Hand-over after the customer visit: AC servo motor, 400 W

The customer builds small robots and handling machines. They need a flange-mounted three-phase servo motor with a built-in position encoder and two flying leads, one motor per axis. We expect 50,000 a year. It is a middle-priced product, so cost counts, but not ahead of running life.

**Ratings**
- 400 W: 1.27 N m at 3000 rpm, continuous. Peak 3.82 N m; top speed 5000 rpm.
- The existing drive gives 200 V three-phase, 2.8 A rated and 8.5 A peak. It also supplies 5 V to the encoder.
- Encoder: 13 bits, 8192 counts a turn.
- Own inertia at most 0.25 kg cm², because the axes start and stop constantly.
- Shaft load: 245 N across its outer end and 74 N along it. Bearings to last 20,000 h at 3000 rpm.
- No holding brake.

**Fits the customer's machine**
- Flange 60 mm square, four 5.5 mm holes on a 70 mm circle for M5 screws fitted from the motor side. Pilot 50 h7, 3 mm high.
- Shaft 14 h6, 30 mm long from the mounting face, 5 × 5 × 20 key, M5 thread 8 mm deep in the end.
- M23 connectors with pins, 6-pole for power and 17-pole for the encoder, each on at least 200 mm of free lead.

**Room and mass**
- Body within the 60 mm square and at most 140 mm behind the mounting face.
- Only one of the four long sides is free. Both leads leave there, and apart from the leads nothing may stand more than 15 mm above it.
- At most 2 kg with leads and connectors.

**Surroundings**
- Workshop dust and splashed water: IP55, except where the shaft comes out.
- 40 °C still air, with no cooling air or water. The motor is bolted to an aluminium plate of about 250 × 250 × 6 mm, painted on some machines and bare on others.
- Winding temperature within insulation class B at rated load.

**Design reasoning**

## What the ratings ask

Rated power is 1.27 N m × 314 rad/s = 399 W. The worst shaft load is 245 N at the outer end, 37.5 mm ahead of the front bearing's middle. With 80 mm between bearings, the front one carries 245 × 117.5/80 = 360 N and the rear one 115 N. Heat can only leave through the body and the mounting plate, so copper loss matters as much as torque.

## A slim rotor, driving directly

| Choice | Taken | Alternative | Why it loses |
|---|---|---|---|
| Rotor | 24 mm across, 53 mm of magnet | 34 mm across, half as long | Same torque (D²L), but twice the core inertia (D⁴L): about 0.33 kg cm² in all |
| Winding | One coil per tooth | Distributed coils | End turns cross and lengthen, adding loss without torque |
| Body | Extruded frame between two cast ends | One deep cast pot | 1° of draft over 76.5 mm takes 1.3 mm from a 2.5 mm wall |
| Encoder | Optical disc | Magnet and sensor chip | One magnetic period a turn leaves all 13 bits to interpolation, beside a motor's stray field |

The magnetic core is a solid cylinder of about 0.20 kg: ½ × 0.20 × 1.2² = 0.14 kg cm². The rest of the shaft, bearing rings and disc bring it to about 0.19.

## Torque from 2.8 A

Eight poles face twelve teeth. Each tooth carries 200 turns of 0.28 mm wire, and four coils in parallel make a phase. With about 1.0 T in the gap, the torque constant is (3/√2) × 2 × 200 × 0.866 × 0.966 × 1.0 × 0.053 × 0.0124 = 0.47 N m/A, where 0.966 is for the offset magnet rows. That gives 1.31 N m at 2.8 A, only 3 % over 1.27 N m before drag, on an estimated field. At 8.5 A the straight-line figure is 4.0 N m, but the teeth saturate and I expect 3.8 at most.

At 5000 rpm the line voltage is 0.47/√3 × 524 = 142 V with warm magnets, and I estimate 165 V at most with cold ones. The drop across 1.8 Ω and 4.5 mH at 2.8 A makes that √(174² + 46²) = 180 V, below the drive's 200 V.

The wire fills 16.1 of 24.9 mm² in a coil side, or 65 %, and a 1 mm lane between coils admits the winding needle. A phase has 7.2/4 = 1.8 Ω, so the cold copper loses 3 × 2.8² × 1.8 = 42 W, and about 59 W when warm.

The magnets sit in two rows offset by 7.5° against cogging. They are glued straight onto the shaft, then bound with glass tape. The air gap is 0.4 mm.

## Holding the stator and getting heat out

The frame is heated, and the stack, 0.1 mm larger than its bore, is dropped in. The aluminium outgrows the steel by 11.4 × 10⁻⁶ × 55 × 90 = 0.056 mm at 110 °C, so a nominal pair still grips. The same contact carries the heat outward.

Stacks of 55.08 to 55.16 mm, paired by chance with bores of 55.00 to 55.03 mm, could have only 0.05 mm of grip, less than the heat takes, or stretch the frame to 70,000 × 0.16/55 = 204 MPa, which can be past yield. So the stacks are held to 55.09 to 55.13 mm, and stacks and bores are each sorted into two sizes, split at 55.11 and 55.015 mm. Small goes with small and large with large, which gives 0.075 to 0.115 mm of grip.

The loosest pair keeps 0.019 mm at 110 °C. The frame's wall, 2.1 mm at its thinnest, then presses with 70,000 × 0.019/55 × 2.1/27.5 = 1.8 MPa, and even half of that holds 0.1 × 0.9 × 9160 × 0.0275 = 23 N m against 3.82. The tightest pair stretches the frame to 70,000 × 0.115/55 = 146 MPa on average, below the 170 MPa that 6063-T6 bears at the least. The thin walls at the corners bear more than the thick lobes and may yield a little, which the test of this pair has to show.

Four M3 screws clamp flange, frame and bracket. At 1600 N each, friction holds 4 × 1600 × 0.1 × 0.028 = 18 N m against 3.82. Spigots at both ends centre the bearings on the frame.

The corners are relieved so that M5 heads, 8.5 mm across, pass the body with about 1 mm to spare.

## Which bearing locates the shaft

The front 6202 locates, being nearest the load. A circlip and a shoulder hold its inner ring; the flange and a screwed retainer hold its outer ring. The rear 6200 slides under a wave washer of about 45 N, so the warm frame can lengthen freely.

With the axial load pulling outward, the front bearing sees 74 + 45 = 119 N along the axis. Its equivalent load is 0.56 × 360 + 1.9 × 119 = 428 N. With a 7.65 kN rating, life is (7650/428)³ × 10⁶/180,000 = 32,000 h.

Bending peaks round the front bearing. In the 14.3 mm circlip groove there it is 245 × 32/287 = 27 MPa. Even four times that at the notch, 108 MPa, is under half of the roughly 250 MPa that C45 bears in rotating bending.

The 14 h6 is ground right up to the mounting face, and the bearing seat starts there. A shoulder 3.5 mm ahead of the face would stop a hub clear of the flange, but leave it only 26.5 of the 30 mm asked for. So a hub needs its own stop, because the flange's boss stands 2 mm ahead of the face and its pilot 3 mm. Short of the boss it can use at most 28 mm. The 0.9 mm of seat ahead of the circlip groove bears at most 74 N, or 74/(π × 14.3 × 0.9) = 1.8 MPa.

## Reading 8192 counts beside a hot winding

The glass disc has 2048 lines, each read four times. At 14.5 mm radius one count is 0.011 mm. The track is centred on its hub within 0.005 mm, and the hub's nominal play on the shaft adds up to 0.005 mm. The sum of 0.010 mm is only just inside one count, and the tolerances of bore and shaft can take it past. Their limits still have to be set. A selected shim sets the 0.4 mm gap to the detector.

The encoder stands on three posts, 5.5 mm clear of the bracket's plate, to lengthen the heat's path. I still expect about 95 °C there, so its chips and emitter are 125 °C grades. The lead's plug and socket bear only 85 °C and must be replaced by a hotter grade.

The hub's slotted neck ends in the main board's bore. A tube key turns it into phase with the encoder running, and the screw is tightened through the key.

## Keeping water out and leads in

A 1.5 mm nitrile gasket is squeezed to 1.15 mm under the cover. Metal feet take the screw force and set that gap. Foam seals the power outlet, since only two small screws hold it down. Rubber grommets close on both leads.

A hexagonal ferrule is crimped on each jacket. A cast clamp holds the power one and the encoder outlet holds the other, so pull and twist miss the connections inside. The power cores have 150 °C ETFE insulation because they lie beside the winding. The earth core ends on a bare spot of the bracket and is the last to come taut.

## Materials and processes at 50,000 a year

| Pieces | Material | Process | What it asks of the shape |
|---|---|---|---|
| Flange, bracket, cover, lead clamp | A380 | Die casting; fits machined on the first three | Draft; stock on machined faces |
| Frame | 6063-T6 | Extrusion, bored | One constant section, eight even voids |
| 106 laminations | M400-50A, 0.5 mm | Progressive stamping | Weld grooves in the rim |
| Bearing retainer | DC01 | Stamping, tapped | Flat plate |
| Shaft | C45 | Turning, milling, grinding | Centres in both ends |
| Balance rings; disc hub | Brass; 6061-T6 | Turning | Fits made in one chucking |
| Winding rings, outlets, emitter holder | PBT-GF30, V0 grade except the holder | Injection moulding | Draft, cored bosses |
| Encoder housing | PPS-GF40 | Injection moulding | Posts and pegs along the draw |
| Gaskets; slot liners, nameplate | NBR, foam; PET film | Die cutting; liners folded | Flat outlines |
| Grommets | NBR | Compression moulding | Simple parting |
| Tie screws | 23MnB4 | Cold heading, thread rolling | Shank equal to the rolling blank |
| Boards | FR4 | Etched and routed | Copper rings join the coils |

Bearings, magnets, wire, code disc, emitter, connectors and standard screws are bought.

## Order of assembly and service

1. Weld and gauge the stack, line and wind it, solder on the phase ring, and drop the stator into a hot frame of its size.
2. Build the rotor, then add front bearing, circlip, retainer and flange.
3. Slide the rotor in and press on the rear bearing. It is wider than the stator's bore, so it must follow.
4. Solder the power cores to the phase ring, screw the earth tag to the bracket, close the motor, then fit the power lead's clamp and outlet.
5. Fit detector, disc and main board, set the phase, plug in the encoder lead and close the cover.

The encoder can be serviced by removing only the cover. A loop in its cores lets the cover lift before the plug is drawn.

## Check against the brief

| Target | Verdict |
|---|---|
| 1.27 N m, 400 W | Not shown: 1.31 N m before drag; the longer stack (see below) must add margin. Continuous duty depends on class B below |
| Peak 3.82 N m | Not shown: 3.8 N m at most, no margin; needs the longer stack too, then to be tested |
| 5000 rpm | Met by calculation: 180 V at most with 2.8 A, against 200 V |
| 8192 counts | Met: 2048 × 4, on the drive's 5 V; accuracy to be tested, as run-out can pass one count |
| Inertia 0.25 kg cm² | Met: 0.19 |
| Shaft loads, 20,000 h | Met for rolling fatigue: 32,000 h; grease life to be tested |
| Flange, shaft and connectors | Met: pilot 50 h7, four 5.5 mm holes on 70 mm, M23 with 6 and 17 pins; the shaft's 14 h6 runs all 30 mm to the face; a hub needs its own stop to keep off the flange, and can use at most 28 mm |
| 140 mm length, 60 mm square | Met: 124.5 mm |
| 15 mm over one side | Met: 12 mm, and both leads leave there |
| 200 mm free lead | Met: over 250 mm each |
| 2 kg | Met: about 1.7 kg |
| IP55 | To be tested |
| Class B | Painted plate: to be tested, 78 K against 80 K. Bare plate: missed by my estimate, 93 K |
| No brake | Met |
| Middle price | Not costed: parts, tooling and assembly have to be priced before release |

Weak spots:
- I estimate a winding rise of 78 K on a painted plate and 93 K on a bare one. Class B allows 80 K, so the winding has to run cooler at rated load (see below), and its rise on a bare plate must then be measured.
- The stator's hold depends on the sorting. A small stack put into a large bore by mistake can keep as little as 0.004 mm of grip at 110 °C, and a loose stack can't hold the rated torque. The line needs a gauge that refuses a mixed pair. The loosest and the tightest pair that the sorting allows need testing.
- At worst tolerances the cover gasket keeps only 0.1 mm of squeeze, which ageing rubber can lose. It needs lower feet or a thicker sheet.
- The small heads of the tie screws press on the cast bracket with 1600/10.6 = 151 MPa, near its yield of about 160, and harder once the motor is warm. They need larger heads and closer holes, and clamp loss has to be tested.
- There is no oil seal. Only the front bearing's own seals close the shaft opening.

To do next. The model that follows doesn't have these changes yet, and they hold up the release:
- Lengthen stack and magnets into the 15.5 mm still free behind the cover, with fewer turns of thicker wire. The length has to be worked out for 80 K on a bare plate and for margin on both torques, and inertia, mass and voltage with it.
- Choose a hotter grade of plug and socket for the encoder lead, and set the limits of the disc hub's bore and its seat on the shaft.
- Change the tie screws' heads and holes, and the cover's feet or gasket, as said above.

design.py (build123d, millimetres) builds the pieces and their assembly, and ends with product, the parts list, where each made piece names the folder of its shop programs. Its other words: bodies: what moves as one, the first standing still; joins: how the copies of a body hold; joints: a tree, each at 0 in the pose drawn; cables: drawn only; order: each copy with the way it comes from, and how far; show: about six seconds of the product at work; stands: false if it is held, hung or bolted down; mounted: what a wall, door or bench holds; in_place: wound, tied or threaded where it sits; carries: the load of its use; yearly: how many are made in a year; spec: the ratings, loads, sizes and flows of such a product; drives: what moves each axis; tolerances: datums, sizes and fits that matter, by piece. Part 1 of 3:

FILE: design.py
"""AC servo motor, 400 W, 200 V, 3000 rpm, on a 60 mm flange, with a 13-bit optical encoder and two flying leads."""

import functools
import math

from build123d import *


# The motor's own frame: z runs back along the shaft from the mounting face, y points to the nameplate.
# Every *_Z is a station on that axis. Angles count from x toward y.

# ---- Housing section
SIDE = 60
FLAT = 39  # width of each flat, between the corner reliefs
RELIEF_R = 5  # root of a relief: it clears the head of an M5 screw
EDGE_R = 1.5
DRAFT = 1  # outer faces of castings and mouldings
STOCK = 0.5  # left on the castings for machining
LEAD_IN = 0.3
ROOT_R = 0.6  # inside corners of the castings
SLIP = 0.01  # off a spigot's diameter: h6 in the frame's H7, which keeps the shaft square to the mounting face
LOBE_X, LOBE_Y = 15.5, 26  # a screw lies in each lobe of the section
QUARTERS = (0, 90, 180, 270)
THIRDS = (90, 210, 330)

# ---- Screws: pitch, clearance hole
PITCH = {2: 0.4, 2.5: 0.45, 3: 0.5, 5: 0.8}
CLEAR = {2: 2.3, 2.5: 2.9, 3: 3.4}
PAN_HEAD = {2: (4, 1.6), 2.2: (4.2, 1.8), 3: (5.6, 2.4)}
CAP_HEAD = {2: (3.8, 1.5), 2.5: (4.5, 2), 3: (5.5, 2.5)}  # diameter, key
DRILL_POINT = 140

# ---- Limits of the fits: under, over
SPIGOT_H6, PILOT_H7, SHAFT_H6 = (-0.019, 0), (-0.025, 0), (-0.011, 0)
FRONT_SEAT_K5, REAR_SEAT_K5 = (0.001, 0.009), (0.001, 0.007)
LAMINATION_LIMITS = (-0.01, 0.03)  # stacks and bores are each sorted into two sizes, and small goes with small

# ---- Stations
FRAME_Z = 11.5
BRACKET_Z = 88
GASKET_Z = 92.5
END_Z = 124.5
GASKET_T, GASKET_GAP = 1.5, 1.15  # free and squeezed; with 0.2 on the sheet and 0.05 on the feet, 0.1 of squeeze is left at the worst
COVER_Z = GASKET_Z + GASKET_GAP

# ---- Front flange. Standard face: 60 mm servo flange, pilot 50 h7, 4 x 5.5 on a 70 circle
EAR_T, EAR_R = 6, 4
MOUNT_PCD, MOUNT_D = 70, 5.5
PILOT_D, PILOT_H, PILOT_BORE = 49.99, 3, 48
BOSS_D, BOSS_H = 37, 2
SHAFT_WAY_D = 15.6
FRONT_BEARING = (15, 35, 11)  # 6202
FRONT_BEARING_Z = 2
CLIP_ROOM_D, CLIP_ROOM_Z = 29, 0.5
HUB_WALL = 3  # round both bearings
POCKET_Z, RIB_W = 3, 6  # floor of the cored groove round the hub, and its ribs
FRONT_SPIGOT_D, FRONT_SPIGOT_BORE, FRONT_SPIGOT_H = 54, 50, 2.5
RETAINER_Z = FRONT_BEARING_Z + FRONT_BEARING[2]
RETAINER_D, RETAINER_BORE, RETAINER_T = 49.6, 30, 2.5
RETAINER_NIP = 0.15  # the outer ring stands proud of its seat, so that the retainer clamps it
RETAINER_SCREW_R, RETAINER_SINK_D, RETAINER_SINK = 21.2, 4.8, 3.5
LOBE_CORE, TIE_CORE = (3.8, 2.9, 9), (2.6, 2, 7.5)  # cored holes in the lobes: mouth, tip, depth
TIE_LENGTH, TIE_HEAD_D, TIE_SINK_D, TIE_SINK, TIE_THREAD = 85, 5, 5.3, 3, 7.8  # the small head leaves the cover's gasket a land

# ---- Stator
STATOR_D, STATOR_BORE = 55, 25.1
SHRINK_FIT = 0.1  # at 110 C the frame has outgrown the stack by 0.056
STATOR_Z = 22.5
SHEET_T, SHEETS = 0.5, 106
STACK = SHEETS * SHEET_T
SLOTS = 12
TOOTH_W, SHOE_ROOT, SHOE_LIP, SLOT_MOUTH = 3.9, 13.7, 13.15, 2.2
SLOT_FLOOR, SLOT_R = 24.8, 0.8
WELD_GROOVES, WELD_GROOVE_D = 6, 1.6
LINER_T, LINER_CUFF, LINER_TIP = 0.19, 1.5, 12.65
BOBBIN_D, BOBBIN_BORE, BOBBIN_T, BOBBIN_H, BOBBIN_WALL = 53.4, 25.3, 1.5, 5.6, 1.1
BOBBIN_RIM_R = 25.1
COIL_IN, COIL_OUT, COIL_GAP = 13.9, 24.1, 1  # the winding needle runs in the gap between two coils
TURNS, WIRE_D, ENAMEL_D, COIL_OHMS = 200, 0.28, 0.32, 7.2  # 16.1 mm2 over the enamel in a coil side of 24.9: 65 %, which a needle reaches
TERMINAL_R, TERMINAL_ANGLE, TERMINAL_W, TERMINAL_L, TERMINAL_OUT = 25.3, 4.4, 0.5, 7, 0.7  # two square pins behind each coil; they stand so far out of the phase ring
TERMINAL_PILOT = 0.62  # only a pin's corners cut into its round hole
TERMINAL_POST, WRAP_H = (2.1, 6.2, 3.8), 1.2  # a post's depth, width and height; the wire's turns on a pin
LEDGE_W, RING_KEY_D, RING_KEY_R, RING_KEY_H, RING_KEY_PLAY, RING_KEY_ANGLES = 4.4, 2.8, 26.3, 8.8, 0.1, (30, 180, 270)
PHASE_RING_D, PHASE_RING_BORE, BOARD_T = 53, 38.4, 1.6
PHASE_RING_Z = STATOR_Z + STACK + BOBBIN_H
PHASE_PAD_R, PHASE_PADS = 24.4, {"U": 60, "V": 90, "W": 120}
TERMINAL_HOLE_D, CORE_HOLE_D = 0.9, 1.3
NOTCH_W, NOTCH_L, NOTCH_R, NOTCH_DEPTH = 10, 6.5, 3.5, 4  # the cores' way through the frame

# ---- Rotor. Standard face: shaft 14 h6 x 30, key DIN 6885 A 5 x 5 x 20, M5 x 8 in the end
SHAFT_D, SHAFT_OUT, SHAFT_THREAD = 13.995, 30, 8
KEY_W, KEY_L, KEY_DEPTH, KEY_Z = 5, 20, 3, -17.5
SHOULDER_Z = 0  # 14 h6 runs up to the mounting face; a hub needs its own stop, to keep off boss and pilot
SEAT_FIT, PRESS_FIT = 0.004, 0.03  # k5 takes 0.006 of the 0.008 to 0.025 of play in a C3 bearing
KEYWAY_W = KEY_W - PRESS_FIT  # P9
CLIP_GROOVE_D, CLIP_GROOVE_W, CLIP_T = 14.3, 1.1, 1  # DIN 471
COLLAR_D, NECK_D, TAIL_D, TAIL_PLAY = 18.8, 14, 8, 0.01
RING_BORE, RING_T, RING_EDGE = 19, 2, 0.2
CORE_D = RING_BORE + PRESS_FIT  # one ground diameter carries the magnets and both rings
POLES, ROWS, SKEW = 8, 2, 7.5
ROTOR_D, MAGNET_EDGE, MAGNET_ARC, GLUE = 24, 2.35, 43, 0.03
BINDING_T = 0.15  # leaves an air gap of 0.4
TAIL_Z, TAIL_THREAD = 105, 6.5

# ---- Rear bracket
REAR_BEARING = (10, 30, 9)  # 6200
REAR_BEARING_Z = 83
REAR_SEAT_PLAY = 0.01  # the outer ring slides (H6)
CREEP_CORD, CREEP_GROOVE_W, CREEP_GROOVE_H = 1.5, 2, 1.25  # a greased O-ring centres the outer ring in the warm seat, and keeps it from creeping round
CREEP_Z = REAR_BEARING_Z + REAR_BEARING[2] / 2
WAVE_D, WAVE_BORE, WAVE_T, WAVE_H = 29.6, 24.7, 0.4, 1.2  # 2.2 high when free, 45 N at 1.5; its room is cut short by what the bearings' play, their widths and the warmth add
WAVE_BITE = 0.1
WAVE_Z = REAR_BEARING_Z + REAR_BEARING[2]
REAR_SPIGOT_H, REAR_SPIGOT_WALL = 2, 2
REAR_HUB_Z = (82, 96)
REGISTER_D = 17  # centres the encoder
POST_R, POST_D, POST_THREAD = 19.3, 6.5, 6.2
COVER_SPIGOT_D, COVER_SPIGOT_BORE, COVER_SPIGOT_H, COVER_SPIGOT_PLAY = 50.8, 44.4, 3, 0.1
CORE_WAY_W = 14  # the gap in the spigot, behind the frame's notch
EARTH_R, EARTH_ANGLE, EARTH_SPOT_D, EARTH_SPOT, EARTH_THREAD, EARTH_BOSS_H = 21.7, 300, 6.5, 0.3, 5.6, 4
TAG_D, TAG_T, TAG_L, TAG_BARREL_D, TAG_BARREL_L = 5.5, 0.7, 9.7, 3, 4.7
LOCK_D, LOCK_BORE, LOCK_T, LOCK_TEETH = 6, 3.2, 0.4, 9  # DIN 6798 A

# ---- Encoder
HOUSING_Z, HOUSING_D, HOUSING_T, HOUSING_STEP = 98, 47.4, 2.5, 1
HOUSING_BORE, COLLAR_H = 13, 4
DETECTOR_Z, DETECTOR_T = HOUSING_Z + HOUSING_T, 1
DETECTOR_R, DETECTOR_ARC = (9.8, 20.6), (221, 319)
PEG_R, PEG_D, PEG_ANGLES = 14, 1.6, (232, 310)
TRACK_R, EMITTER_ANGLE = 14.5, 270
STRIP_R, STRIP_ANGLE, STRIP_PINS, STRIP_PITCH, STRIP_HOLE_D = 18.6, 300, 8, 1.27, 0.65
STRIP_W, PIN_W, PIN_SOCKET_H, PIN_DEPTH = 2.1, 0.4, 4.3, 3
STRIP_NETS = ("+3V3", "GND", "A", "B", "Z", "U", "V", "W")
ARRAY_H, OPTICAL_GAP = 0.9, 0.4  # lines of 0.044 pitch keep 90 % of their contrast in blue light, and would lose it at 2.1
DISC_D, DISC_BORE, DISC_T = 33, 12.2, 1
DISC_Z = DETECTOR_Z + DETECTOR_T + ARRAY_H + OPTICAL_GAP
HUB_D, HUB_FLANGE_D, HUB_FLANGE_T, HUB_Z, HUB_WEB = 12, 18, 1.5, 98.5, 2
HUB_NECK_D, HUB_SINK_D, HUB_END_Z, HUB_SLOT_W, HUB_SLOT_H = 10, 6, 112.8, 2, 1.5
SHIM_D, SHIM_BORE, SHIM_T = 7.9, 4, 0.5  # DIN 988; chosen from 0.2 to 0.8 by the height from the shaft's end to the array, it sets the gap within 0.05
HOLDER_GAP, HOLDER_BORE, HOLDER_LIP = 0.2, 44, 1.4
HOLDER_Z = DETECTOR_Z - HOUSING_STEP + HOLDER_GAP
ARM_Z, ARM_W, ARM_T, FOOT_R = 105, 8, 1.5, 20.9
MAIN_Z, MAIN_D, MAIN_BORE = 111.5, 44.8, 11
PILLAR_R, PILLAR_D, PILLAR_PILOT, PILLAR_ANGLES, MAIN_HOLE_D = 19.2, 4.6, 1.9, (0, 180), 2.4
GUIDE_ANGLES, GUIDE_POST_D, GUIDE_D, GUIDE_HOLE_D, GUIDE_H, GUIDE_TIP = (20, 160), 3.6, 2.2, 2.3, 5.5, 1.2  # they take the main board 2.5 before the pin strip does
EMITTER_D, EMITTER_FLANGE_D, EMITTER_FLANGE_T, EMITTER_CAN, EMITTER_LENS = 4.7, 5.4, 0.3, 4.2, 1  # TO-46
EMITTER_Z, EMITTER_PITCH, EMITTER_HOLE_D = 111, 2.54, 0.65
SOCKET_Y, SOCKET_W, SOCKET_L, SOCKET_H = 17, 9.5, 4.1, 4.3

# ---- Encoder cover
COVER_WALL, COVER_EDGE_R = 1.8, 0.8
COVER_SEAT_Z, POCKET_X, POCKET_Y, POCKET_R = 118.5, 10.5, 22.3, 3.5
COVER_CORE_D, COVER_CORE_L = 4.2, 20
SEAL_STOCK, COVER_REGISTER_H = 0.3, 2.2  # left on both faces of the gasket; the depth to which the bosses are milled for the spigot
COVER_BOSS_R, COVER_FOOT_D, COVER_RIB_W, COVER_RIB_Y = 4.8, 6, 4.4, 24.3

# ---- Outlets and leads. An outlet's z points away from the nameplate face, its y to the rear
POWER_LEAD_D, ENCODER_LEAD_D = 7, 5.5
LEAD_GRIP, DOOR_GRIP = 0.4, 0.2  # a grommet's bore is under its lead, and its outside over its doorway
BLOCK_SIDE, BLOCK_H, BLOCK_TOP, BLOCK_BEVEL, BLOCK_R = 21, 11.2, 12.4, 2.5, 1.5
BLOCK_Z = GASKET_Z - BLOCK_SIDE / 2
BLOCK_WALL, BLOCK_SEAT, BLOCK_SCREW, BLOCK_THREAD = 1.5, 7.2, 8.3, 4.7
BLOCK_FLAT_W, BLOCK_FLAT = 5, 0.15  # level seats for its feet, milled in the bracket's drafted side
STOP_D, STOP_AT = 1.3, (8, -8.1)  # two stops under its front
LEAD_HEIGHT = 5.4  # of the power lead over the frame
GROMMET_W, GROMMET_FLANGE_W, GROMMET_FLANGE_T = 9, 13, 1.2
FOAM_T, FOAM_GAP, FOAM_W = 1.2, 0.8, 1.6  # free and squeezed; soft enough for the power outlet's two screws to hold down
CLAMP_Z, CLAMP_L, CLAMP_W, CLAMP_BRIDGE_W, CLAMP_H = 77.5, 5.8, 17.5, 9.7, 10.4
CLAMP_R = 2.5  # its round ears clear the posts and stops of the outlet
CLAMP_SCREW, CLAMP_HOLE_D, CLAMP_SEAT, CLAMP_BITE, CLAMP_PLAY = 6.8, 2.2, 3, 0.2, 0.06
POWER_FERRULE = (7.2, 1.5, 6.4, 3.2)  # across flats, corner radius, bore, length
OUTLET_Z, OUTLET_L, OUTLET_W, OUTLET_H, OUTLET_R = 101.5, 24.4, 11, 8, 3.5
OUTLET_SEAT_Y, OUTLET_SCREW, OUTLET_SINK_D, OUTLET_SINK = 29.5, 9, 4.3, 2.8
OUTLET_ROOM, OUTLET_ROOM_R, PACKING, SQUEEZE = (11, 8.4, 4.4), 2.5, (9, 7.6), 0.9
OUTLET_CORE, OUTLET_CORES = (3.6, 1.6, 4.4), (17, 6.4)  # size and spacing
ENCODER_FERRULE, FERRULE_PLAY = (6.6, 0.8, 5.1, 2), 0.2
OUTLET_THREAD, COVER_WAY_D = 3.5, 5.8
LABEL_W, LABEL_L, LABEL_T, LABEL_R, LABEL_Z = 33, 21, 0.1, 0.8, 42

# ---- Connectors, from the mouth back. Standard face: M23 x 1, for the coupling nuts of the drive's cables
PLUG_THREAD_D, PLUG_THREAD_L, PLUG_MOUTH_D = 23, 10, 20
PLUG_COLLAR_D, PLUG_BODY_Z, PLUG_CAP_Z, PLUG_L = 24, 15.5, 29, 52
PLUG_D, PLUG_FLATS = 26.6, 24
PLUG_SLEEVE_D, PLUG_SLEEVE_END, PLUG_INSERT_Z = 22, 47, (12, 30)
POWER_PLUG_AT, POWER_PLUG_TURN = (32.4, -98.4), -29
ENCODER_PLUG_AT, ENCODER_PLUG_TURN = (6.8, -116.5), -31

UP = (Align.CENTER, Align.CENTER, Align.MIN)
DOWN = (Align.CENTER, Align.CENTER, Align.MAX)


def polar(radius, angle):
    return radius * math.cos(math.radians(angle)), radius * math.sin(math.radians(angle))


def turned(point, angle):
    c, s = polar(1, angle)
    return point[0] * c - point[1] * s, point[0] * s + point[1] * c


def lean(height, angle=DRAFT):
    return height * math.tan(math.radians(angle))


def tap_drill(d):
    return d - PITCH[d]


def drill_depth(d, thread):
    return thread + 1.6 * PITCH[d]


def drill_tip(d):
    return d / 2 / math.tan(math.radians(DRILL_POINT / 2))


MOUNT_HOLES = [polar(MOUNT_PCD / 2, 45 + a) for a in QUARTERS]
COVER_SCREWS = [turned((LOBE_X, LOBE_Y), a) for a in QUARTERS]
TIE_SCREWS = [turned((-LOBE_X, LOBE_Y), a) for a in QUARTERS]
RETAINER_SCREWS = [polar(RETAINER_SCREW_R, a) for a in THIRDS]
POSTS = [polar(POST_R, a) for a in THIRDS]
PILLARS = [polar(PILLAR_R, a) for a in PILLAR_ANGLES]
GUIDES = [polar(PILLAR_R, a) for a in GUIDE_ANGLES]
PEGS = [polar(PEG_R, a) for a in PEG_ANGLES]
EARTH_SCREW = polar(EARTH_R, EARTH_ANGLE)
SLOT_ANGLES = [k * 360 / SLOTS for k in range(SLOTS)]
TOOTH_ANGLES = [a + 180 / SLOTS for a in SLOT_ANGLES]
TERMINALS = [polar(TERMINAL_R, a + side * TERMINAL_ANGLE) for a in TOOTH_ANGLES for side in (-1, 1)]
RING_KEYS = [polar(RING_KEY_R, a) for a in RING_KEY_ANGLES]
STRIP_HOLES = [turned((STRIP_R, (k - (STRIP_PINS - 1) / 2) * STRIP_PITCH), STRIP_ANGLE) for k in range(STRIP_PINS)]
EMITTER_HOLES = [turned((TRACK_R, side * EMITTER_PITCH / 2), EMITTER_ANGLE) for side in (-1, 1)]


# ================================================================ Shared sketches and features
def half_section(points, rounded=(), radius=0.8):
    """A section (r, z) to revolve about z; the corners numbered in `rounded` get the radius."""
    with BuildSketch(Plane.XZ) as section:
        Polygon(*points, align=None)
        if rounded:
            fillet([v for v in section.vertices() if any(math.dist((v.X, v.Y), points[k]) < 1e-6 for k in rounded)], radius)
    return section.sketch


def housing_outline(inset=0, edge=EDGE_R):
    """The square with four relieved corners that flange, frame, bracket and cover share."""
    with BuildSketch() as outline:
        Rectangle(SIDE - 2 * inset, SIDE - 2 * inset)
        with GridLocations(SIDE + FLAT, SIDE + FLAT, 2, 2):
            RectangleRounded(SIDE + 2 * inset, SIDE + 2 * inset, RELIEF_R + inset, mode=Mode.SUBTRACT)
        fillet([v for v in outline.vertices() if max(abs(v.X), abs(v.Y)) > SIDE / 2 - inset - 0.01], edge)
    return outline.sketch


def hexagon(flats, radius):
    """A crimp's section, with its corners on x."""
    with BuildSketch() as section:
        RegularPolygon(flats / 2, 6, major_radius=False)
        fillet(section.vertices(), radius)
    return section.sketch


def tapped_hole(d, thread):
    """The room of a blind tapped hole, from z = 0 down."""
    r, depth = tap_drill(d) / 2, drill_depth(d, thread)
    with BuildPart() as hole:
        revolve(half_section([(0, 0), (d / 2, 0), (d / 2, -thread), (r, -thread), (r, -depth), (0, -depth - drill_tip(2 * r))]), Axis.Z)
    return hole.part


def circles(part, z, radius):
    """The round edges of this radius at the height z."""
    return [e for e in part.edges().filter_by(GeomType.CIRCLE) if abs(e.arc_center.Z - z) < 0.01 and abs(e.radius - radius) < 0.01]


def ring_section(bore, outside, length, edge=LEAD_IN):
    """A ring from z = 0, with all four edges broken."""
    a, b = bore / 2, outside / 2
    return [(a + edge, 0), (b - edge, 0), (b, edge), (b, length - edge), (b - edge, length), (a + edge, length), (a, length - edge), (a, edge)]


# ================================================================ Housing
# Turned contours (r, z) of the flange, in the order in which the tool runs them
FLANGE_FACE = [(PILOT_BORE / 2 - 1, -PILOT_H), (PILOT_D / 2 - LEAD_IN, -PILOT_H), (PILOT_D / 2, LEAD_IN - PILOT_H), (PILOT_D / 2, 0), (SIDE * 0.72, 0)]
FRONT_SPIGOT_END, HUB_FACE_Z = FRAME_Z + FRONT_SPIGOT_H, RETAINER_Z - RETAINER_NIP
FLANGE_SPIGOT = [((FRONT_SPIGOT_D - SLIP) / 2 - LEAD_IN, FRONT_SPIGOT_END), ((FRONT_SPIGOT_D - SLIP) / 2, FRONT_SPIGOT_END - LEAD_IN),
                 ((FRONT_SPIGOT_D - SLIP) / 2, FRAME_Z), (SIDE * 0.62, FRAME_Z)]
FLANGE_BORE = [(FRONT_SPIGOT_BORE / 2, FRONT_SPIGOT_END), (FRONT_SPIGOT_BORE / 2, HUB_FACE_Z), (FRONT_BEARING[1] / 2 + 0.5, HUB_FACE_Z),
               (FRONT_BEARING[1] / 2, HUB_FACE_Z - 0.5), (FRONT_BEARING[1] / 2, FRONT_BEARING_Z), (CLIP_ROOM_D / 2 - 1, FRONT_BEARING_Z)]


def flange_groove():
    """Three cored pockets round the hub; the ribs between them take the retainer's screws"""
    with BuildPart() as groove:
        with BuildSketch(Plane.XY.offset(RETAINER_Z + STOCK)) as mouth:
            Circle(FRONT_SPIGOT_BORE / 2 - 0.4)
            Circle(FRONT_BEARING[1] / 2 + HUB_WALL - 0.2, mode=Mode.SUBTRACT)
            with PolarLocations(RETAINER_SCREW_R, len(THIRDS), THIRDS[0]):
                Rectangle(10, RIB_W, mode=Mode.SUBTRACT)
            fillet(mouth.vertices(), 1.8)
        extrude(amount=RETAINER_Z + STOCK - POCKET_Z, dir=(0, 0, -1), taper=3 * DRAFT)
        fillet(groove.edges().group_by(Axis.Z)[0], 0.8)
    return groove.part


@functools.cache
def flange_casting():
    """Die-cast, parted at the mounting face."""
    seat, top = FRONT_BEARING[1] / 2 - STOCK, FRONT_SPIGOT_END + STOCK
    rim, spigot, hub_top = PILOT_D / 2 + STOCK, FRONT_SPIGOT_D / 2 + STOCK, RETAINER_Z + STOCK
    with BuildPart() as casting:
        with BuildSketch(Plane.XY.offset(-STOCK)):
            RectangleRounded(SIDE, SIDE, EAR_R)
        extrude(amount=EAR_T + STOCK, taper=DRAFT)
        extrude(Plane.XY.offset(-STOCK) * housing_outline(), FRAME_Z + 2 * STOCK, taper=DRAFT)
        with Locations((0, 0, -STOCK)):  # pilot
            Cone(rim - 0.1, rim + 0.1, PILOT_H, align=DOWN)
        with Locations((0, 0, FRAME_Z + STOCK)):  # spigot
            Cone(spigot + 0.1, spigot - 0.1, FRONT_SPIGOT_H, align=UP)
        fillet(circles(casting, -STOCK, rim + 0.1) + circles(casting, FRAME_Z + STOCK, spigot + 0.1), ROOT_R)
        recess = [(0, -PILOT_H - STOCK), (PILOT_BORE / 2 + 0.05, -PILOT_H - STOCK), (PILOT_BORE / 2 - 0.3, 0), (BOSS_D / 2, 0), (BOSS_D / 2 - 0.3, -BOSS_H), (0, -BOSS_H)]
        revolve(half_section(recess, (2, 3, 4)), Axis.Z, mode=Mode.SUBTRACT)
        add(flange_groove(), mode=Mode.SUBTRACT)
        with Locations((0, 0, hub_top)):
            Cone(FRONT_SPIGOT_BORE / 2 - 0.35, FRONT_SPIGOT_BORE / 2 - 0.2, top - hub_top, align=UP, mode=Mode.SUBTRACT)
        core = [(0, hub_top), (seat + 0.2, hub_top), (seat - 0.3, FRONT_BEARING_Z + STOCK), (CLIP_ROOM_D / 2, FRONT_BEARING_Z + STOCK), (CLIP_ROOM_D / 2 - 0.2, CLIP_ROOM_Z),
                (SHAFT_WAY_D / 2 - 0.4, CLIP_ROOM_Z), (SHAFT_WAY_D / 2 - 0.7, -BOSS_H), (0, -BOSS_H)]
        revolve(half_section(core, (2, 4)), Axis.Z, mode=Mode.SUBTRACT)
        for lobes, (mouth, tip, depth) in ((COVER_SCREWS, LOBE_CORE), (TIE_SCREWS, TIE_CORE)):
            with Locations(*[(x, y, FRAME_Z + STOCK) for x, y in lobes]):
                Cone(tip / 2, mouth / 2, depth, align=DOWN, mode=Mode.SUBTRACT)
    return casting.part


def make_front_flange():
    before, behind = -PILOT_H - 1, FRONT_SPIGOT_END + 1
    with BuildPart() as flange:
        add(flange_casting())
        revolve(half_section([*FLANGE_FACE, (FLANGE_FACE[-1][0], before), (FLANGE_FACE[0][0], before)]), Axis.Z, mode=Mode.SUBTRACT)
        rear = [(0, behind), (0, FRONT_BEARING_Z), *FLANGE_BORE[::-1], *FLANGE_SPIGOT, (FLANGE_SPIGOT[-1][0], behind)]
        revolve(half_section(rear), Axis.Z, mode=Mode.SUBTRACT)
        Hole(SHAFT_WAY_D / 2)
        with Locations(*MOUNT_HOLES):
            Hole(MOUNT_D / 2)
        with Locations(Rot(180, 0, 0)):
            with Locations(*[(x, -y) for x, y in RETAINER_SCREWS]):
                CounterBoreHole(CLEAR[2.5] / 2, RETAINER_SINK_D / 2, RETAINER_SINK)
        with Locations(*[(x, y, FRAME_Z) for x, y in TIE_SCREWS]):
            add(tapped_hole(3, TIE_THREAD), mode=Mode.SUBTRACT)
    return flange.part


def make_bearing_retainer():
    with BuildPart() as retainer:
        with BuildSketch():
            Circle(RETAINER_D / 2)
            Circle(RETAINER_BORE / 2, mode=Mode.SUBTRACT)
        extrude(amount=RETAINER_T)
        with Locations(*RETAINER_SCREWS):
            Hole(2.5 / 2)
    return retainer.part


FRAME_L = BRACKET_Z - FRAME_Z
FRAME_BORE = [(STATOR_D / 2 + LEAD_IN, FRAME_L), (STATOR_D / 2, FRAME_L - LEAD_IN), (STATOR_D / 2, STATOR_Z - FRAME_Z),
              (FRONT_SPIGOT_D / 2, STATOR_Z - FRAME_Z), (FRONT_SPIGOT_D / 2, LEAD_IN), (FRONT_SPIGOT_D / 2 + LEAD_IN, 0)]


def make_frame():
    with BuildPart() as frame:
        extrude(housing_outline(), FRAME_L)
        with Locations(*TIE_SCREWS, *COVER_SCREWS):  # eight voids keep the extrusion even
            Hole(CLEAR[3] / 2)
        revolve(half_section([(0, FRAME_L), *FRAME_BORE, (0, 0)]), Axis.Z, mode=Mode.SUBTRACT)
        with BuildSketch(Plane.XZ.offset(-SIDE / 2)):
            with Locations((0, FRAME_L)):
                RectangleRounded(NOTCH_W, 2 * NOTCH_L, NOTCH_R)
            with Locations(*[(side * CLAMP_SCREW, CLAMP_Z - FRAME_Z) for side in (-1, 1)]):  # threads for the lead's clamp
                Circle(2 / 2)
        extrude(amount=NOTCH_DEPTH, mode=Mode.SUBTRACT)
    return frame.part


TIE_SHANK_D, TIE_ROLLED, TIE_SOCKET = 2.7, 12, 1.6


def make_tie_screw():
    """M3 through-bolt, longer than the stock sizes; its shank is the blank for the rolled thread"""
    head, key, shank, start = TIE_HEAD_D, CAP_HEAD[3][1], TIE_SHANK_D / 2, TIE_ROLLED - TIE_LENGTH
    section = [(0, -TIE_LENGTH), (3 / 2, -TIE_LENGTH), (3 / 2, start), (shank, start), (shank, 0), (head / 2, 0), (head / 2, TIE_SINK - LEAD_IN), (head / 2 - LEAD_IN, TIE_SINK), (0, TIE_SINK)]
    with BuildPart() as screw:
        revolve(half_section(section, (4,), 0.2), Axis.Z)
        with BuildSketch(Plane.XY.offset(TIE_SINK)):
            RegularPolygon(key / 2, 6, major_radius=False)
        extrude(amount=-TIE_SOCKET, mode=Mode.SUBTRACT)
    return screw.part


# The bracket's own z = 0 is its face on the frame
BRACKET_T = GASKET_Z - BRACKET_Z
POST_TOP = HOUSING_Z - BRACKET_Z
HUB_FRONT, HUB_REAR = (z - BRACKET_Z for z in REAR_HUB_Z)
REAR_SEAT_R, REAR_SEAT_END = (REAR_BEARING[1] + REAR_SEAT_PLAY) / 2, WAVE_Z + WAVE_H - BRACKET_Z
REAR_SPIGOT_R = (STATOR_D - SLIP) / 2
BRACKET_SPIGOT = [(REAR_SPIGOT_R - REAR_SPIGOT_WALL - 1, -REAR_SPIGOT_H), (REAR_SPIGOT_R - LEAD_IN, -REAR_SPIGOT_H), (REAR_SPIGOT_R, LEAD_IN - REAR_SPIGOT_H),
                  (REAR_SPIGOT_R, 0), (SIDE * 0.62, 0)]
BRACKET_BORE = [(REAR_SEAT_R + 0.5, HUB_FRONT), (REAR_SEAT_R, HUB_FRONT + 0.5), (REAR_SEAT_R, REAR_SEAT_END), (REGISTER_D / 2, REAR_SEAT_END), (REGISTER_D / 2, HUB_REAR)]
COVER_SPIGOT_R, COVER_SPIGOT_TOP = (COVER_SPIGOT_D - COVER_SPIGOT_PLAY) / 2, BRACKET_T + COVER_SPIGOT_H
BRACKET_SEAL = [(COVER_SPIGOT_R - 0.5, COVER_SPIGOT_TOP), (COVER_SPIGOT_R, COVER_SPIGOT_TOP - 0.5), (COVER_SPIGOT_R, BRACKET_T), (SIDE * 0.62, BRACKET_T)]
CREEP_GROOVE_Z = CREEP_Z - BRACKET_Z - CREEP_GROOVE_W / 2


@functools.cache
def bracket_casting():
    """Die-cast, parted at the face that meets the frame."""
    hub, seat, spigot = REAR_BEARING[1] / 2 + HUB_WALL, REAR_SEAT_R - STOCK, REAR_SPIGOT_R + STOCK
    inner, tip = REAR_SPIGOT_R - REAR_SPIGOT_WALL, -REAR_SPIGOT_H - STOCK
    with BuildPart() as casting:
        extrude(Plane.XY.offset(-STOCK) * housing_outline(), STOCK + BRACKET_T + SEAL_STOCK, taper=DRAFT)
        with Locations((0, 0, BRACKET_T + SEAL_STOCK)):  # the cover's spigot
            Cone(COVER_SPIGOT_R + SEAL_STOCK + 0.15, COVER_SPIGOT_R + SEAL_STOCK, COVER_SPIGOT_H - SEAL_STOCK, align=UP)
        revolve(half_section([(0, BRACKET_T), (COVER_SPIGOT_BORE / 2 - 0.3, BRACKET_T), (COVER_SPIGOT_BORE / 2, COVER_SPIGOT_TOP), (0, COVER_SPIGOT_TOP)], (1,)), Axis.Z, mode=Mode.SUBTRACT)
        with Locations((0, 0, -STOCK)):  # spigot
            Cone(spigot - 0.1, spigot + 0.1, REAR_SPIGOT_H, align=DOWN)
        fillet(circles(casting, -STOCK, spigot + 0.1), ROOT_R)
        with Locations((0, 0, tip)):  # hub
            Cone(hub - 0.3, hub - 0.1, tip - HUB_FRONT, align=DOWN)
        revolve(half_section([(hub - 0.1, tip), (inner, tip), (inner - 0.2, 0), (hub + 0.1, 0)], (2, 3)), Axis.Z, mode=Mode.SUBTRACT)
        revolve(half_section([(0, BRACKET_T - 1), (hub + 2, BRACKET_T - 1), (hub + 2, BRACKET_T), (hub, BRACKET_T), (hub - 0.3, HUB_REAR), (0, HUB_REAR)], (3, 4)), Axis.Z)
        with Locations(*[(x, y, BRACKET_T) for x, y in POSTS]):
            Cone(POST_D / 2 + 0.3, POST_D / 2, POST_TOP + STOCK - BRACKET_T, align=UP)
        with Locations((*EARTH_SCREW, BRACKET_T)):  # it keeps the earth screw's hole blind
            Cone(POST_D / 2 - 0.4, POST_D / 2 - 0.6, EARTH_BOSS_H, align=UP)
        core = [(0, HUB_FRONT), (seat + 0.2, HUB_FRONT), (seat - 0.3, REAR_SEAT_END - STOCK), (REGISTER_D / 2 - 0.4, REAR_SEAT_END - STOCK), (REGISTER_D / 2 - 0.7, HUB_REAR), (0, HUB_REAR)]
        revolve(half_section(core, (2,)), Axis.Z, mode=Mode.SUBTRACT)
    return casting.part


BLOCK_SCREWS = [(side * BLOCK_SCREW, BLOCK_Z + BLOCK_SCREW) for side in (-1, 1)]  # x, station


def make_rear_bracket():
    with BuildPart() as bracket:
        add(bracket_casting())
        revolve(half_section([*BRACKET_SPIGOT, (BRACKET_SPIGOT[-1][0], HUB_FRONT), (BRACKET_SPIGOT[0][0], HUB_FRONT)]), Axis.Z, mode=Mode.SUBTRACT)
        revolve(half_section([(0, HUB_FRONT), *BRACKET_BORE, (0, HUB_REAR)]), Axis.Z, mode=Mode.SUBTRACT)
        revolve(half_section([*BRACKET_SEAL, (BRACKET_SEAL[-1][0], COVER_SPIGOT_TOP)]), Axis.Z, mode=Mode.SUBTRACT)
        with Locations((0, 0, CREEP_GROOVE_Z)):
            Cylinder(REAR_SEAT_R + CREEP_GROOVE_H, CREEP_GROOVE_W, align=UP, mode=Mode.SUBTRACT)
        split(bisect_by=Plane.XY.offset(POST_TOP), keep=Keep.BOTTOM)
        with Locations((0, REAR_SPIGOT_R, 0)):  # way for the power cores
            Box(CORE_WAY_W, 4 * REAR_SPIGOT_WALL + 1, REAR_SPIGOT_H, align=DOWN, mode=Mode.SUBTRACT)
        with Locations(*[(x, y, BRACKET_T) for x, y in TIE_SCREWS]):
            CounterBoreHole(CLEAR[3] / 2, TIE_SINK_D / 2, TIE_SINK)
        with Locations(*COVER_SCREWS):
            Hole(3 / 2)
        with Locations(Location((*EARTH_SCREW, EARTH_SPOT), (180, 0, 0))):  # a spot face, kept bare of paint
            Cylinder(EARTH_SPOT_D / 2, REAR_SPIGOT_H, align=UP, mode=Mode.SUBTRACT)
            add(tapped_hole(3, EARTH_THREAD), mode=Mode.SUBTRACT)
        with Locations(*[(x, y, POST_TOP) for x, y in POSTS]):
            add(tapped_hole(2.5, POST_THREAD), mode=Mode.SUBTRACT)
        with Locations(*[Location((x, SIDE / 2 - BLOCK_FLAT, z - BRACKET_Z), (-90, 0, 0)) for x, z in BLOCK_SCREWS]):
            Box(BLOCK_FLAT_W, 2 * BRACKET_T, 1, align=UP, mode=Mode.SUBTRACT)
            add(tapped_hole(2, BLOCK_THREAD), mode=Mode.SUBTRACT)
    return bracket.part


COVER_H, COVER_SEAT = END_Z - COVER_Z, COVER_SEAT_Z - COVER_Z


def cover_corners(x, y, radius, z):
    """Four squares that reach outward from (x, y), one at each cover screw."""
    with BuildSketch(Plane.XY.offset(z)) as corners:
        with PolarLocations(0, 4):
            with Locations((x + 10, y + 10)):
                RectangleRounded(20, 20, radius)
    return corners.sketch


def cover_pockets(x, y, radius, z, root):
    """Four drafted pockets whose floors lie at z, with a radius at the root."""
    with BuildPart() as pockets:
        extrude(cover_corners(x, y, radius, z), 10, taper=-3 * DRAFT)
        fillet(pockets.edges().group_by(Axis.Z)[0], root)
    return pockets.part


RIM_Z = -SEAL_STOCK  # the rim as cast


@functools.cache
def cover_room():
    depth = COVER_H - COVER_WALL - RIM_Z
    with BuildPart() as room:
        extrude(Plane.XY.offset(RIM_Z) * housing_outline(COVER_WALL, 2.2), depth, taper=1.5 * DRAFT)
        fillet(room.faces().sort_by(Axis.Z)[-1].edges(), 1)
        extrude(cover_corners(LOBE_X - COVER_BOSS_R, LOBE_Y - COVER_BOSS_R, COVER_BOSS_R - 0.5, RIM_Z), depth, taper=-1.5 * DRAFT, mode=Mode.SUBTRACT)
        add(cover_pockets(POCKET_X - COVER_WALL, POCKET_Y - COVER_WALL, POCKET_R + COVER_WALL, COVER_SEAT - COVER_WALL, 1.2), mode=Mode.SUBTRACT)
        with BuildSketch(Plane.XY.offset(RIM_Z)):  # ribs for the outlet's screws
            with Locations((-OUTLET_SCREW, COVER_RIB_Y + 4)):
                RectangleRounded(COVER_RIB_W, 8, 1.5)
            with Locations((OUTLET_SCREW + 3, COVER_RIB_Y + 4)):
                RectangleRounded(COVER_RIB_W + 6, 8, 1.5)
        extrude(amount=depth, taper=-1.5 * DRAFT, mode=Mode.SUBTRACT)
    return room.part


@functools.cache
def cover_casting():
    """Die-cast, parted at its rim."""
    with BuildPart() as casting:
        extrude(Plane.XY.offset(RIM_Z) * housing_outline(), COVER_H - RIM_Z, taper=DRAFT)
        fillet(casting.faces().sort_by(Axis.Z)[-1].edges(), COVER_EDGE_R)
        add(cover_pockets(POCKET_X, POCKET_Y, POCKET_R, COVER_SEAT, 0.6), mode=Mode.SUBTRACT)
        add(cover_room(), mode=Mode.SUBTRACT)
        with Locations(*[(x, y, RIM_Z - GASKET_GAP) for x, y in COVER_SCREWS]):  # feet take the screws' force and limit the gasket's squeeze
            Cone(COVER_FOOT_D / 2 + 0.1, COVER_FOOT_D / 2 + 0.2, GASKET_GAP, align=UP)
            Cone(COVER_CORE_D / 2, COVER_CORE_D / 2 - lean(COVER_CORE_L, 1.5), COVER_CORE_L, align=UP, mode=Mode.SUBTRACT)  # cored, then drilled through
    return casting.part


OUTLET_SEAT = (OUTLET_L + 0.3, OUTLET_W + 0.3, OUTLET_R)


def make_encoder_cover():
    seat = Plane((0, OUTLET_SEAT_Y, OUTLET_Z - COVER_Z), x_dir=(-1, 0, 0), z_dir=(0, 1, 0))
    with BuildPart() as cover:
        add(cover_casting())
        with BuildSketch():  # rim and feet are milled in one set-up
            Rectangle(SIDE + 2, SIDE + 2)
            with Locations(*COVER_SCREWS):
                Circle(COVER_FOOT_D / 2, mode=Mode.SUBTRACT)
        extrude(amount=-2 * GASKET_GAP, mode=Mode.SUBTRACT)
        split(bisect_by=Plane.XY.offset(-GASKET_GAP), keep=Keep.TOP)
        Cylinder(COVER_SPIGOT_D / 2, COVER_REGISTER_H, align=UP, mode=Mode.SUBTRACT)  # the four bosses centre it on the bracket
        with Locations(*[(x, y, COVER_SEAT) for x, y in COVER_SCREWS]):
            Hole(CLEAR[3] / 2)
        with BuildSketch(seat):  # a level seat on the drafted wall
            RectangleRounded(*OUTLET_SEAT)
        extrude(amount=1, mode=Mode.SUBTRACT)
        with Locations(seat):
            Hole(COVER_WAY_D / 2, 4)
            with GridLocations(2 * OUTLET_SCREW, 0, 2, 1):  # blind, so that no water passes the grommet by
                add(tapped_hole(2, OUTLET_THREAD), mode=Mode.SUBTRACT)
    return cover.part


COVER_GASKET_BORE, FOOT_ROOM = COVER_SPIGOT_D + 0.2, COVER_FOOT_D / 2 + 0.2


def cover_gasket_outline():
    """It passes inside the cover's feet, which locate it, so the screws lie outside the seal."""
    with BuildSketch() as outline:
        add(housing_outline())
        add(cover_corners(LOBE_X - FOOT_ROOM, LOBE_Y - FOOT_ROOM, FOOT_ROOM, 0), mode=Mode.SUBTRACT)
    return outline.sketch


def make_cover_gasket():
    with BuildPart() as gasket:
        extrude(cover_gasket_outline(), GASKET_T)
        Hole(COVER_GASKET_BORE / 2)
    return gasket.part


def make_nameplate():
    with BuildPart() as plate:
        with BuildSketch():
            RectangleRounded(LABEL_W, LABEL_L, LABEL_R)
        extrude(amount=LABEL_T)
    return plate.part


# ================================================================ Stator
def flank_point(along):
    """A point on the flank of the slot that lies on x, so far along the tooth."""
    return turned((along, -TOOTH_W / 2), 180 / SLOTS)


def floor_corner():
    c, s = polar(1, 180 / SLOTS)
    return flank_point((SLOT_FLOOR - TOOTH_W / 2 * s) / c)


def slot_outline():
    """Corners (x, y, radius) of the slot that lies on x; its mouth opens into the bore."""
    side = [(STATOR_BORE / 2 - 1, SLOT_MOUTH / 2, 0), (SHOE_LIP, SLOT_MOUTH / 2, 0.25), (*flank_point(SHOE_ROOT), 0.5), (*floor_corner(), SLOT_R)]
    return [(x, -y, r) for x, y, r in side] + side[::-1]


def rounded_polygon(corners):
    with BuildSketch() as shape:
        Polygon(*[c[:2] for c in corners], align=None)
        for x, y, radius in corners:
            if radius:
                fillet(shape.vertices().sort_by_distance((x, y, 0))[0], radius)
    return shape.sketch


LAMINATION_D = STATOR_D + SHRINK_FIT
WELD_SEAMS = [polar(LAMINATION_D / 2, a) for a in TOOTH_ANGLES[:: SLOTS // WELD_GROOVES]]


def make_lamination():
    with BuildPart() as lamination:
        with BuildSketch():
            Circle(LAMINATION_D / 2)
            Circle(STATOR_BORE / 2, mode=Mode.SUBTRACT)
            with PolarLocations(0, SLOTS):
                add(rounded_polygon(slot_outline()), mode=Mode.SUBTRACT)
            with Locations(*WELD_SEAMS):
                Circle(WELD_GROOVE_D / 2, mode=Mode.SUBTRACT)
        extrude(amount=SHEET_T)
    return lamination.part


LINER_L = STACK + 2 * LINER_CUFF


def liner_outline():
    """It lines the slot up into its mouth, so that no bare steel lies within 1.5 of a coil."""
    slot = rounded_polygon(slot_outline())
    with BuildSketch() as outline:
        add(slot)
        offset(slot, -LINER_T, mode=Mode.SUBTRACT)
        Rectangle(2 * LINER_TIP, 2 * SLOT_MOUTH, mode=Mode.SUBTRACT)
    return outline.sketch


def make_slot_liner():
    with BuildPart() as liner:
        extrude(liner_outline(), LINER_L, dir=(0, 0, 1))
    return liner.part


def stack_cover():
    """The plate that covers one end of the stack, with a finger inside each coil."""
    with BuildPart() as cover:
        with BuildSketch():
            Circle(BOBBIN_D / 2)
            Circle(BOBBIN_BORE / 2, mode=Mode.SUBTRACT)
            with PolarLocations(0, SLOTS):
                add(rounded_polygon(slot_outline()), mode=Mode.SUBTRACT)
        extrude(amount=BOBBIN_T)
        with BuildSketch(Plane.XY.offset(BOBBIN_T)):
            with PolarLocations(BOBBIN_BORE / 2 + 0.1 + BOBBIN_WALL / 2, SLOTS, TOOTH_ANGLES[0]):
                Rectangle(BOBBIN_WALL, TOOTH_W - 0.2)
        extrude(amount=BOBBIN_H - BOBBIN_T, taper=DRAFT)
    return cover.part


def make_bobbin_ring():
    """The front end: each coil lies between a finger and the rim."""
    slope, out = lean(BOBBIN_H - BOBBIN_T), BOBBIN_RIM_R + BOBBIN_WALL
    with BuildPart() as bobbin:
        add(stack_cover())
        revolve(half_section([(BOBBIN_RIM_R, BOBBIN_T), (out, BOBBIN_T), (out - slope, BOBBIN_H), (BOBBIN_RIM_R + slope, BOBBIN_H)]), Axis.Z)
    return bobbin.part


TERMINAL_FOOT = BOBBIN_H + BOARD_T + TERMINAL_OUT - TERMINAL_L  # over the stack


def make_terminal_ring():
    """The rear end: a post with two pins stands behind each coil, and the needle leads the wire out through the slits beside it.
    The phase ring lies on ledges between the posts; three keys, unevenly spaced, take it before the pins do."""
    depth, width, height = TERMINAL_POST
    with BuildPart() as ring:
        add(stack_cover())
        with BuildSketch(Plane.XY.offset(BOBBIN_T)):
            with PolarLocations(COIL_OUT + 0.1 + depth / 2, SLOTS, TOOTH_ANGLES[0]):
                RectangleRounded(depth, width, 0.4)
        extrude(amount=height - BOBBIN_T, taper=DRAFT)
        with BuildSketch(Plane.XY.offset(BOBBIN_T)):
            with Locations(*[Location(polar(BOBBIN_RIM_R + BOBBIN_WALL / 2, a), a) for a in SLOT_ANGLES if a not in PHASE_PADS.values()]):
                Rectangle(BOBBIN_WALL, LEDGE_W)
        extrude(amount=BOBBIN_H - BOBBIN_T, taper=DRAFT)
        with BuildSketch(Plane.XY.offset(BOBBIN_T)):
            with Locations(*RING_KEYS):
                Circle(RING_KEY_D / 2)
            Circle(BOBBIN_D / 2 - 0.1, mode=Mode.INTERSECT)
        extrude(amount=RING_KEY_H - BOBBIN_T, taper=DRAFT / 2)
        with Locations(*[(x, y, TERMINAL_FOOT) for x, y in TERMINALS]):
            Cylinder(TERMINAL_PILOT / 2, height, align=UP, mode=Mode.SUBTRACT)
    return ring.part


def make_terminal_pin():
    with BuildPart() as pin:
        Box(TERMINAL_W, TERMINAL_W, TERMINAL_L, align=UP)
        chamfer(pin.edges().filter_by(Plane.XY), 0.12)
    return pin.part


def make_coil():
    """The turns round the tooth on x, as one body, with both ends wrapped round their pins; z = 0 is the middle of the stack."""
    window, wrap = (TOOTH_W + 2 * LINER_T, STACK + 2 * BOBBIN_T), TERMINAL_W / math.sqrt(2)
    with BuildPart() as coil:
        for along in (COIL_IN, COIL_OUT):
            build = lean(along, 180 / SLOTS) - COIL_GAP / 2 - window[0] / 2
            with BuildSketch(Plane.YZ.offset(along)):
                RectangleRounded(window[0] + 2 * build, window[1] + 2 * build, build + 0.5)
        loft(ruled=True)
        with BuildSketch():  # it ends at the floors of its two slots
            RegularPolygon(SLOT_FLOOR - LINER_T - 0.05, SLOTS, major_radius=False)
        extrude(amount=STACK, both=True, mode=Mode.INTERSECT)
        with BuildSketch(Plane.YZ):
            Rectangle(*window)
        extrude(amount=STATOR_D / 2, mode=Mode.SUBTRACT)
        with Locations(*[(*polar(TERMINAL_R, side * TERMINAL_ANGLE), STACK / 2 + TERMINAL_POST[2] + 0.1) for side in (-1, 1)]):
            Box(TERMINAL_R - COIL_OUT + 0.2, ENAMEL_D, ENAMEL_D, align=(Align.MAX, Align.CENTER, Align.MIN))
            Cylinder(wrap + ENAMEL_D, WRAP_H, align=UP)
            Cylinder(wrap + GLUE / 2, WRAP_H, align=UP, mode=Mode.SUBTRACT)
    return coil.part


RING_NOTCH_D = RING_KEY_D + RING_KEY_PLAY


def make_phase_ring():
    """Four copper rings, one a layer: U, V, W and the star point."""
    with BuildPart() as ring:
        with BuildSketch():
            Circle(PHASE_RING_D / 2)
            Circle(PHASE_RING_BORE / 2, mode=Mode.SUBTRACT)
            with Locations(*RING_KEYS):
                Circle(RING_NOTCH_D / 2, mode=Mode.SUBTRACT)
            with Locations(*TERMINALS):
                Circle(TERMINAL_HOLE_D / 2, mode=Mode.SUBTRACT)
            with Locations(*[polar(PHASE_PAD_R, a) for a in PHASE_PADS.values()]):
                Circle(CORE_HOLE_D / 2, mode=Mode.SUBTRACT)
        extrude(amount=BOARD_T)
    return ring.part


# ================================================================ Rotor
FRONT_SEAT_D, REAR_SEAT_D = FRONT_BEARING[0] + SEAT_FIT, REAR_BEARING[0] + SEAT_FIT
CORE_END, RING_SEAT_L, SHAFT_EDGE = STATOR_Z + STACK, RING_T + 0.5, 0.4
# Steps of the shaft: diameter, from, to
SHAFT_FRONT = [(SHAFT_D, -SHAFT_OUT, SHOULDER_Z, SHAFT_EDGE), (FRONT_SEAT_D, SHOULDER_Z, RETAINER_Z, 0.1),
               (COLLAR_D, RETAINER_Z, STATOR_Z - RING_SEAT_L, 0), (CORE_D, STATOR_Z - RING_SEAT_L, STATOR_Z, (CORE_D - COLLAR_D) / 2)]
SHAFT_REAR = [(CORE_D, STATOR_Z, CORE_END + RING_SEAT_L, SHAFT_EDGE), (NECK_D, CORE_END + RING_SEAT_L, REAR_BEARING_Z, 0),
              (REAR_SEAT_D, REAR_BEARING_Z, WAVE_Z + 1, SHAFT_EDGE), (TAIL_D - TAIL_PLAY, WAVE_Z + 1, TAIL_Z, SHAFT_EDGE)]
UNGROUND = (COLLAR_D, NECK_D)

FRONT_CENTRE_D, TAIL_CENTRE_D = 6, 4.2  # 60 degree centres, for turning and grinding


def shaft_contours(stock=0):
    """The front and the rear half, each from its own end inward. `stock` is left on the seats for grinding."""
    halves = []
    for steps, inward in ((SHAFT_FRONT, 1), (SHAFT_REAR[::-1], -1)):
        points = []
        for d, *ends, edge in steps:
            (start, stop), r = ends[::inward], d / 2 + stock * (d not in UNGROUND)
            points += [(d / 2 - edge, start), (r, start + inward * (r - d / 2 + edge))] if edge else [(r, start)]
            points.append((r, stop))
        halves.append([p for p, before in zip(points, [(0, 0), *points]) if math.dist(p, before) > 1e-6])
    return halves


def make_shaft():
    """Its thickest step is the rotor's core, and carries the magnets."""
    front, rear = (half[:-1] for half in shaft_contours())  # the halves meet on the core
    with BuildPart() as shaft:
        revolve(half_section([(0, -SHAFT_OUT), *front, *rear[::-1], (0, TAIL_Z)]), Axis.Z)
        with BuildSketch(Plane.XY.offset(FRONT_BEARING_Z)):  # circlip groove
            Circle(COLLAR_D / 2)
            Circle(CLIP_GROOVE_D / 2, mode=Mode.SUBTRACT)
        extrude(amount=-CLIP_GROOVE_W, mode=Mode.SUBTRACT)
        with BuildSketch(Plane((0, SHAFT_D / 2 - KEY_DEPTH, KEY_Z), x_dir=(0, 0, 1), z_dir=(0, 1, 0))):
            SlotOverall(KEY_L, KEYWAY_W)
        extrude(amount=KEY_DEPTH, mode=Mode.SUBTRACT)
        with Locations(Location((0, 0, -SHAFT_OUT), (180, 0, 0))):
            add(tapped_hole(5, SHAFT_THREAD), mode=Mode.SUBTRACT)
            Cone(0, FRONT_CENTRE_D / 2, lean(FRONT_CENTRE_D / 2, 60), align=DOWN, mode=Mode.SUBTRACT)
        with Locations((0, 0, TAIL_Z)):
            add(tapped_hole(3, TAIL_THREAD), mode=Mode.SUBTRACT)
            Cone(0, TAIL_CENTRE_D / 2, lean(TAIL_CENTRE_D / 2, 60), align=DOWN, mode=Mode.SUBTRACT)
    return shaft.part


def make_balance_ring():  # the rotor is balanced by milling it
    with BuildPart() as ring:
        Cylinder(ROTOR_D / 2, RING_T, align=UP)
        Hole(RING_BORE / 2)
        chamfer(ring.faces().sort_by(Axis.Z)[0].edges(), RING_EDGE)
    return ring.part


def make_magnet():  # crowned, and the two rows are offset, against cogging
    inner, half = CORE_D / 2 + GLUE, MAGNET_ARC / 2
    with BuildPart() as magnet:
        with BuildSketch():
            with BuildLine():
                ThreePointArc(polar(inner, -half), (inner, 0), polar(inner, half))
                Line(polar(inner, half), polar(inner + MAGNET_EDGE, half))
                ThreePointArc(polar(inner + MAGNET_EDGE, half), (ROTOR_D / 2, 0), polar(inner + MAGNET_EDGE, -half))
                Line(polar(inner + MAGNET_EDGE, -half), polar(inner, -half))
            make_face()
        extrude(amount=STACK / ROWS, dir=(0, 0, 1))
    return magnet.part


def make_magnet_binding():
    with BuildPart() as binding:
        with BuildSketch():
            Circle(ROTOR_D / 2 + BINDING_T)
            Circle(ROTOR_D / 2 + GLUE / 2, mode=Mode.SUBTRACT)
        extrude(amount=STACK + 2 * RING_T)
    return binding.part


# ================================================================ Encoder
KEY_NOTCH_PLAY, HOLDER_PLAY = 0.25, 0.5
REGISTER_PLAY = 0.12  # within it, the detector is centred on the shaft under a camera before the housing's screws are tightened


def guide_post(board):
    """Its pointed pin passes through the main board, which lies at the height `board`."""
    step, top = board - 0.3, board + GUIDE_H
    section = [(0, 0), (GUIDE_POST_D / 2, 0), (GUIDE_POST_D / 2 - lean(step), step), (GUIDE_D / 2, step),
               (GUIDE_D / 2 - lean(top - GUIDE_TIP - step, 0.6), top - GUIDE_TIP), (GUIDE_D / 4, top), (0, top)]
    with BuildPart() as post:
        revolve(half_section(section), Axis.Z)
    return post.part


def make_encoder_housing():
    collar, seat, step = (REGISTER_D - REGISTER_PLAY) / 2, (HOLDER_BORE - HOLDER_PLAY) / 2, HOUSING_T - HOUSING_STEP
    bore, pillar_h = HOUSING_BORE / 2, MAIN_Z - DETECTOR_Z
    with BuildPart() as housing:
        section = [(bore + lean(COLLAR_H), -COLLAR_H), (collar - LEAD_IN, -COLLAR_H), (collar, LEAD_IN - COLLAR_H), (collar, -COLLAR_H / 2), (collar + lean(COLLAR_H / 2), 0),
                   (HOUSING_D / 2, 0), (HOUSING_D / 2 - lean(step), step), (seat, step), (seat - lean(HOUSING_STEP), HOUSING_T), (bore + lean(HOUSING_T), HOUSING_T), (bore, 0)]
        revolve(half_section(section, (4,)), Axis.Z)
        with Locations(*[(x, y, HOUSING_T) for x, y in PILLARS]):
            Cone(PILLAR_D / 2, PILLAR_D / 2 - lean(pillar_h, 0.6), pillar_h, align=UP)
        with Locations(*[(x, y, HOUSING_T + pillar_h) for x, y in PILLARS]):
            Cone(PILLAR_PILOT / 2 - 0.07, PILLAR_PILOT / 2, 7, align=DOWN, mode=Mode.SUBTRACT)
        with Locations(*[(x, y, HOUSING_T) for x, y in GUIDES]):
            add(guide_post(pillar_h))
        with Locations(*[(x, y, HOUSING_T) for x, y in PEGS]):
            Cylinder(PEG_D / 2 - 0.05, DETECTOR_T, align=UP)
        with Locations(*POSTS):
            Hole(CLEAR[2.5] / 2)
        with BuildSketch(Plane.XY.offset(step)):
            with PolarLocations(FOOT_R - KEY_NOTCH_PLAY + 2, 1, EMITTER_ANGLE):  # notch for the holder's foot
                Rectangle(4, ARM_W + 2 * KEY_NOTCH_PLAY)
            with PolarLocations(STRIP_R, 1, STRIP_ANGLE):  # room for the tails of the pin strip
                RectangleRounded(2.2, STRIP_PINS * STRIP_PITCH + 1, 0.8)
        extrude(amount=HOUSING_STEP, mode=Mode.SUBTRACT)
    return housing.part


def detector_outline():
    (inner, outer), (start, end) = DETECTOR_R, DETECTOR_ARC
    with BuildSketch() as outline:
        with BuildLine():
            CenterArc((0, 0), inner, start, end - start)
            CenterArc((0, 0), outer, start, end - start)
            Line(polar(inner, start), polar(outer, start))
            Line(polar(inner, end), polar(outer, end))
        make_face()
    return outline.sketch


def make_detector_board():
    with BuildPart() as board:
        extrude(detector_outline(), DETECTOR_T, dir=(0, 0, 1))
        with Locations(*PEGS):
            Hole(PEG_D / 2)
        with Locations(*STRIP_HOLES):
            Hole(STRIP_HOLE_D / 2)
    return board.part


def make_main_board():
    with BuildPart() as board:
        Cylinder(MAIN_D / 2, BOARD_T, align=UP)
        Hole(MAIN_BORE / 2)  # the hub's neck stands in it
        for holes, d in ((PILLARS, MAIN_HOLE_D), (GUIDES, GUIDE_HOLE_D), (STRIP_HOLES, STRIP_HOLE_D), (EMITTER_HOLES, EMITTER_HOLE_D)):
            with Locations(*holes):
                Hole(d / 2)
    return board.part


HUB_L, HUB_DEPTH, HUB_SEAT = HUB_END_Z - HUB_Z, TAIL_Z + SHIM_T - HUB_Z, DISC_Z - HUB_Z
HUB_SINK, HUB_NECK = HUB_DEPTH + HUB_WEB, HUB_SEAT + DISC_T + 1.5
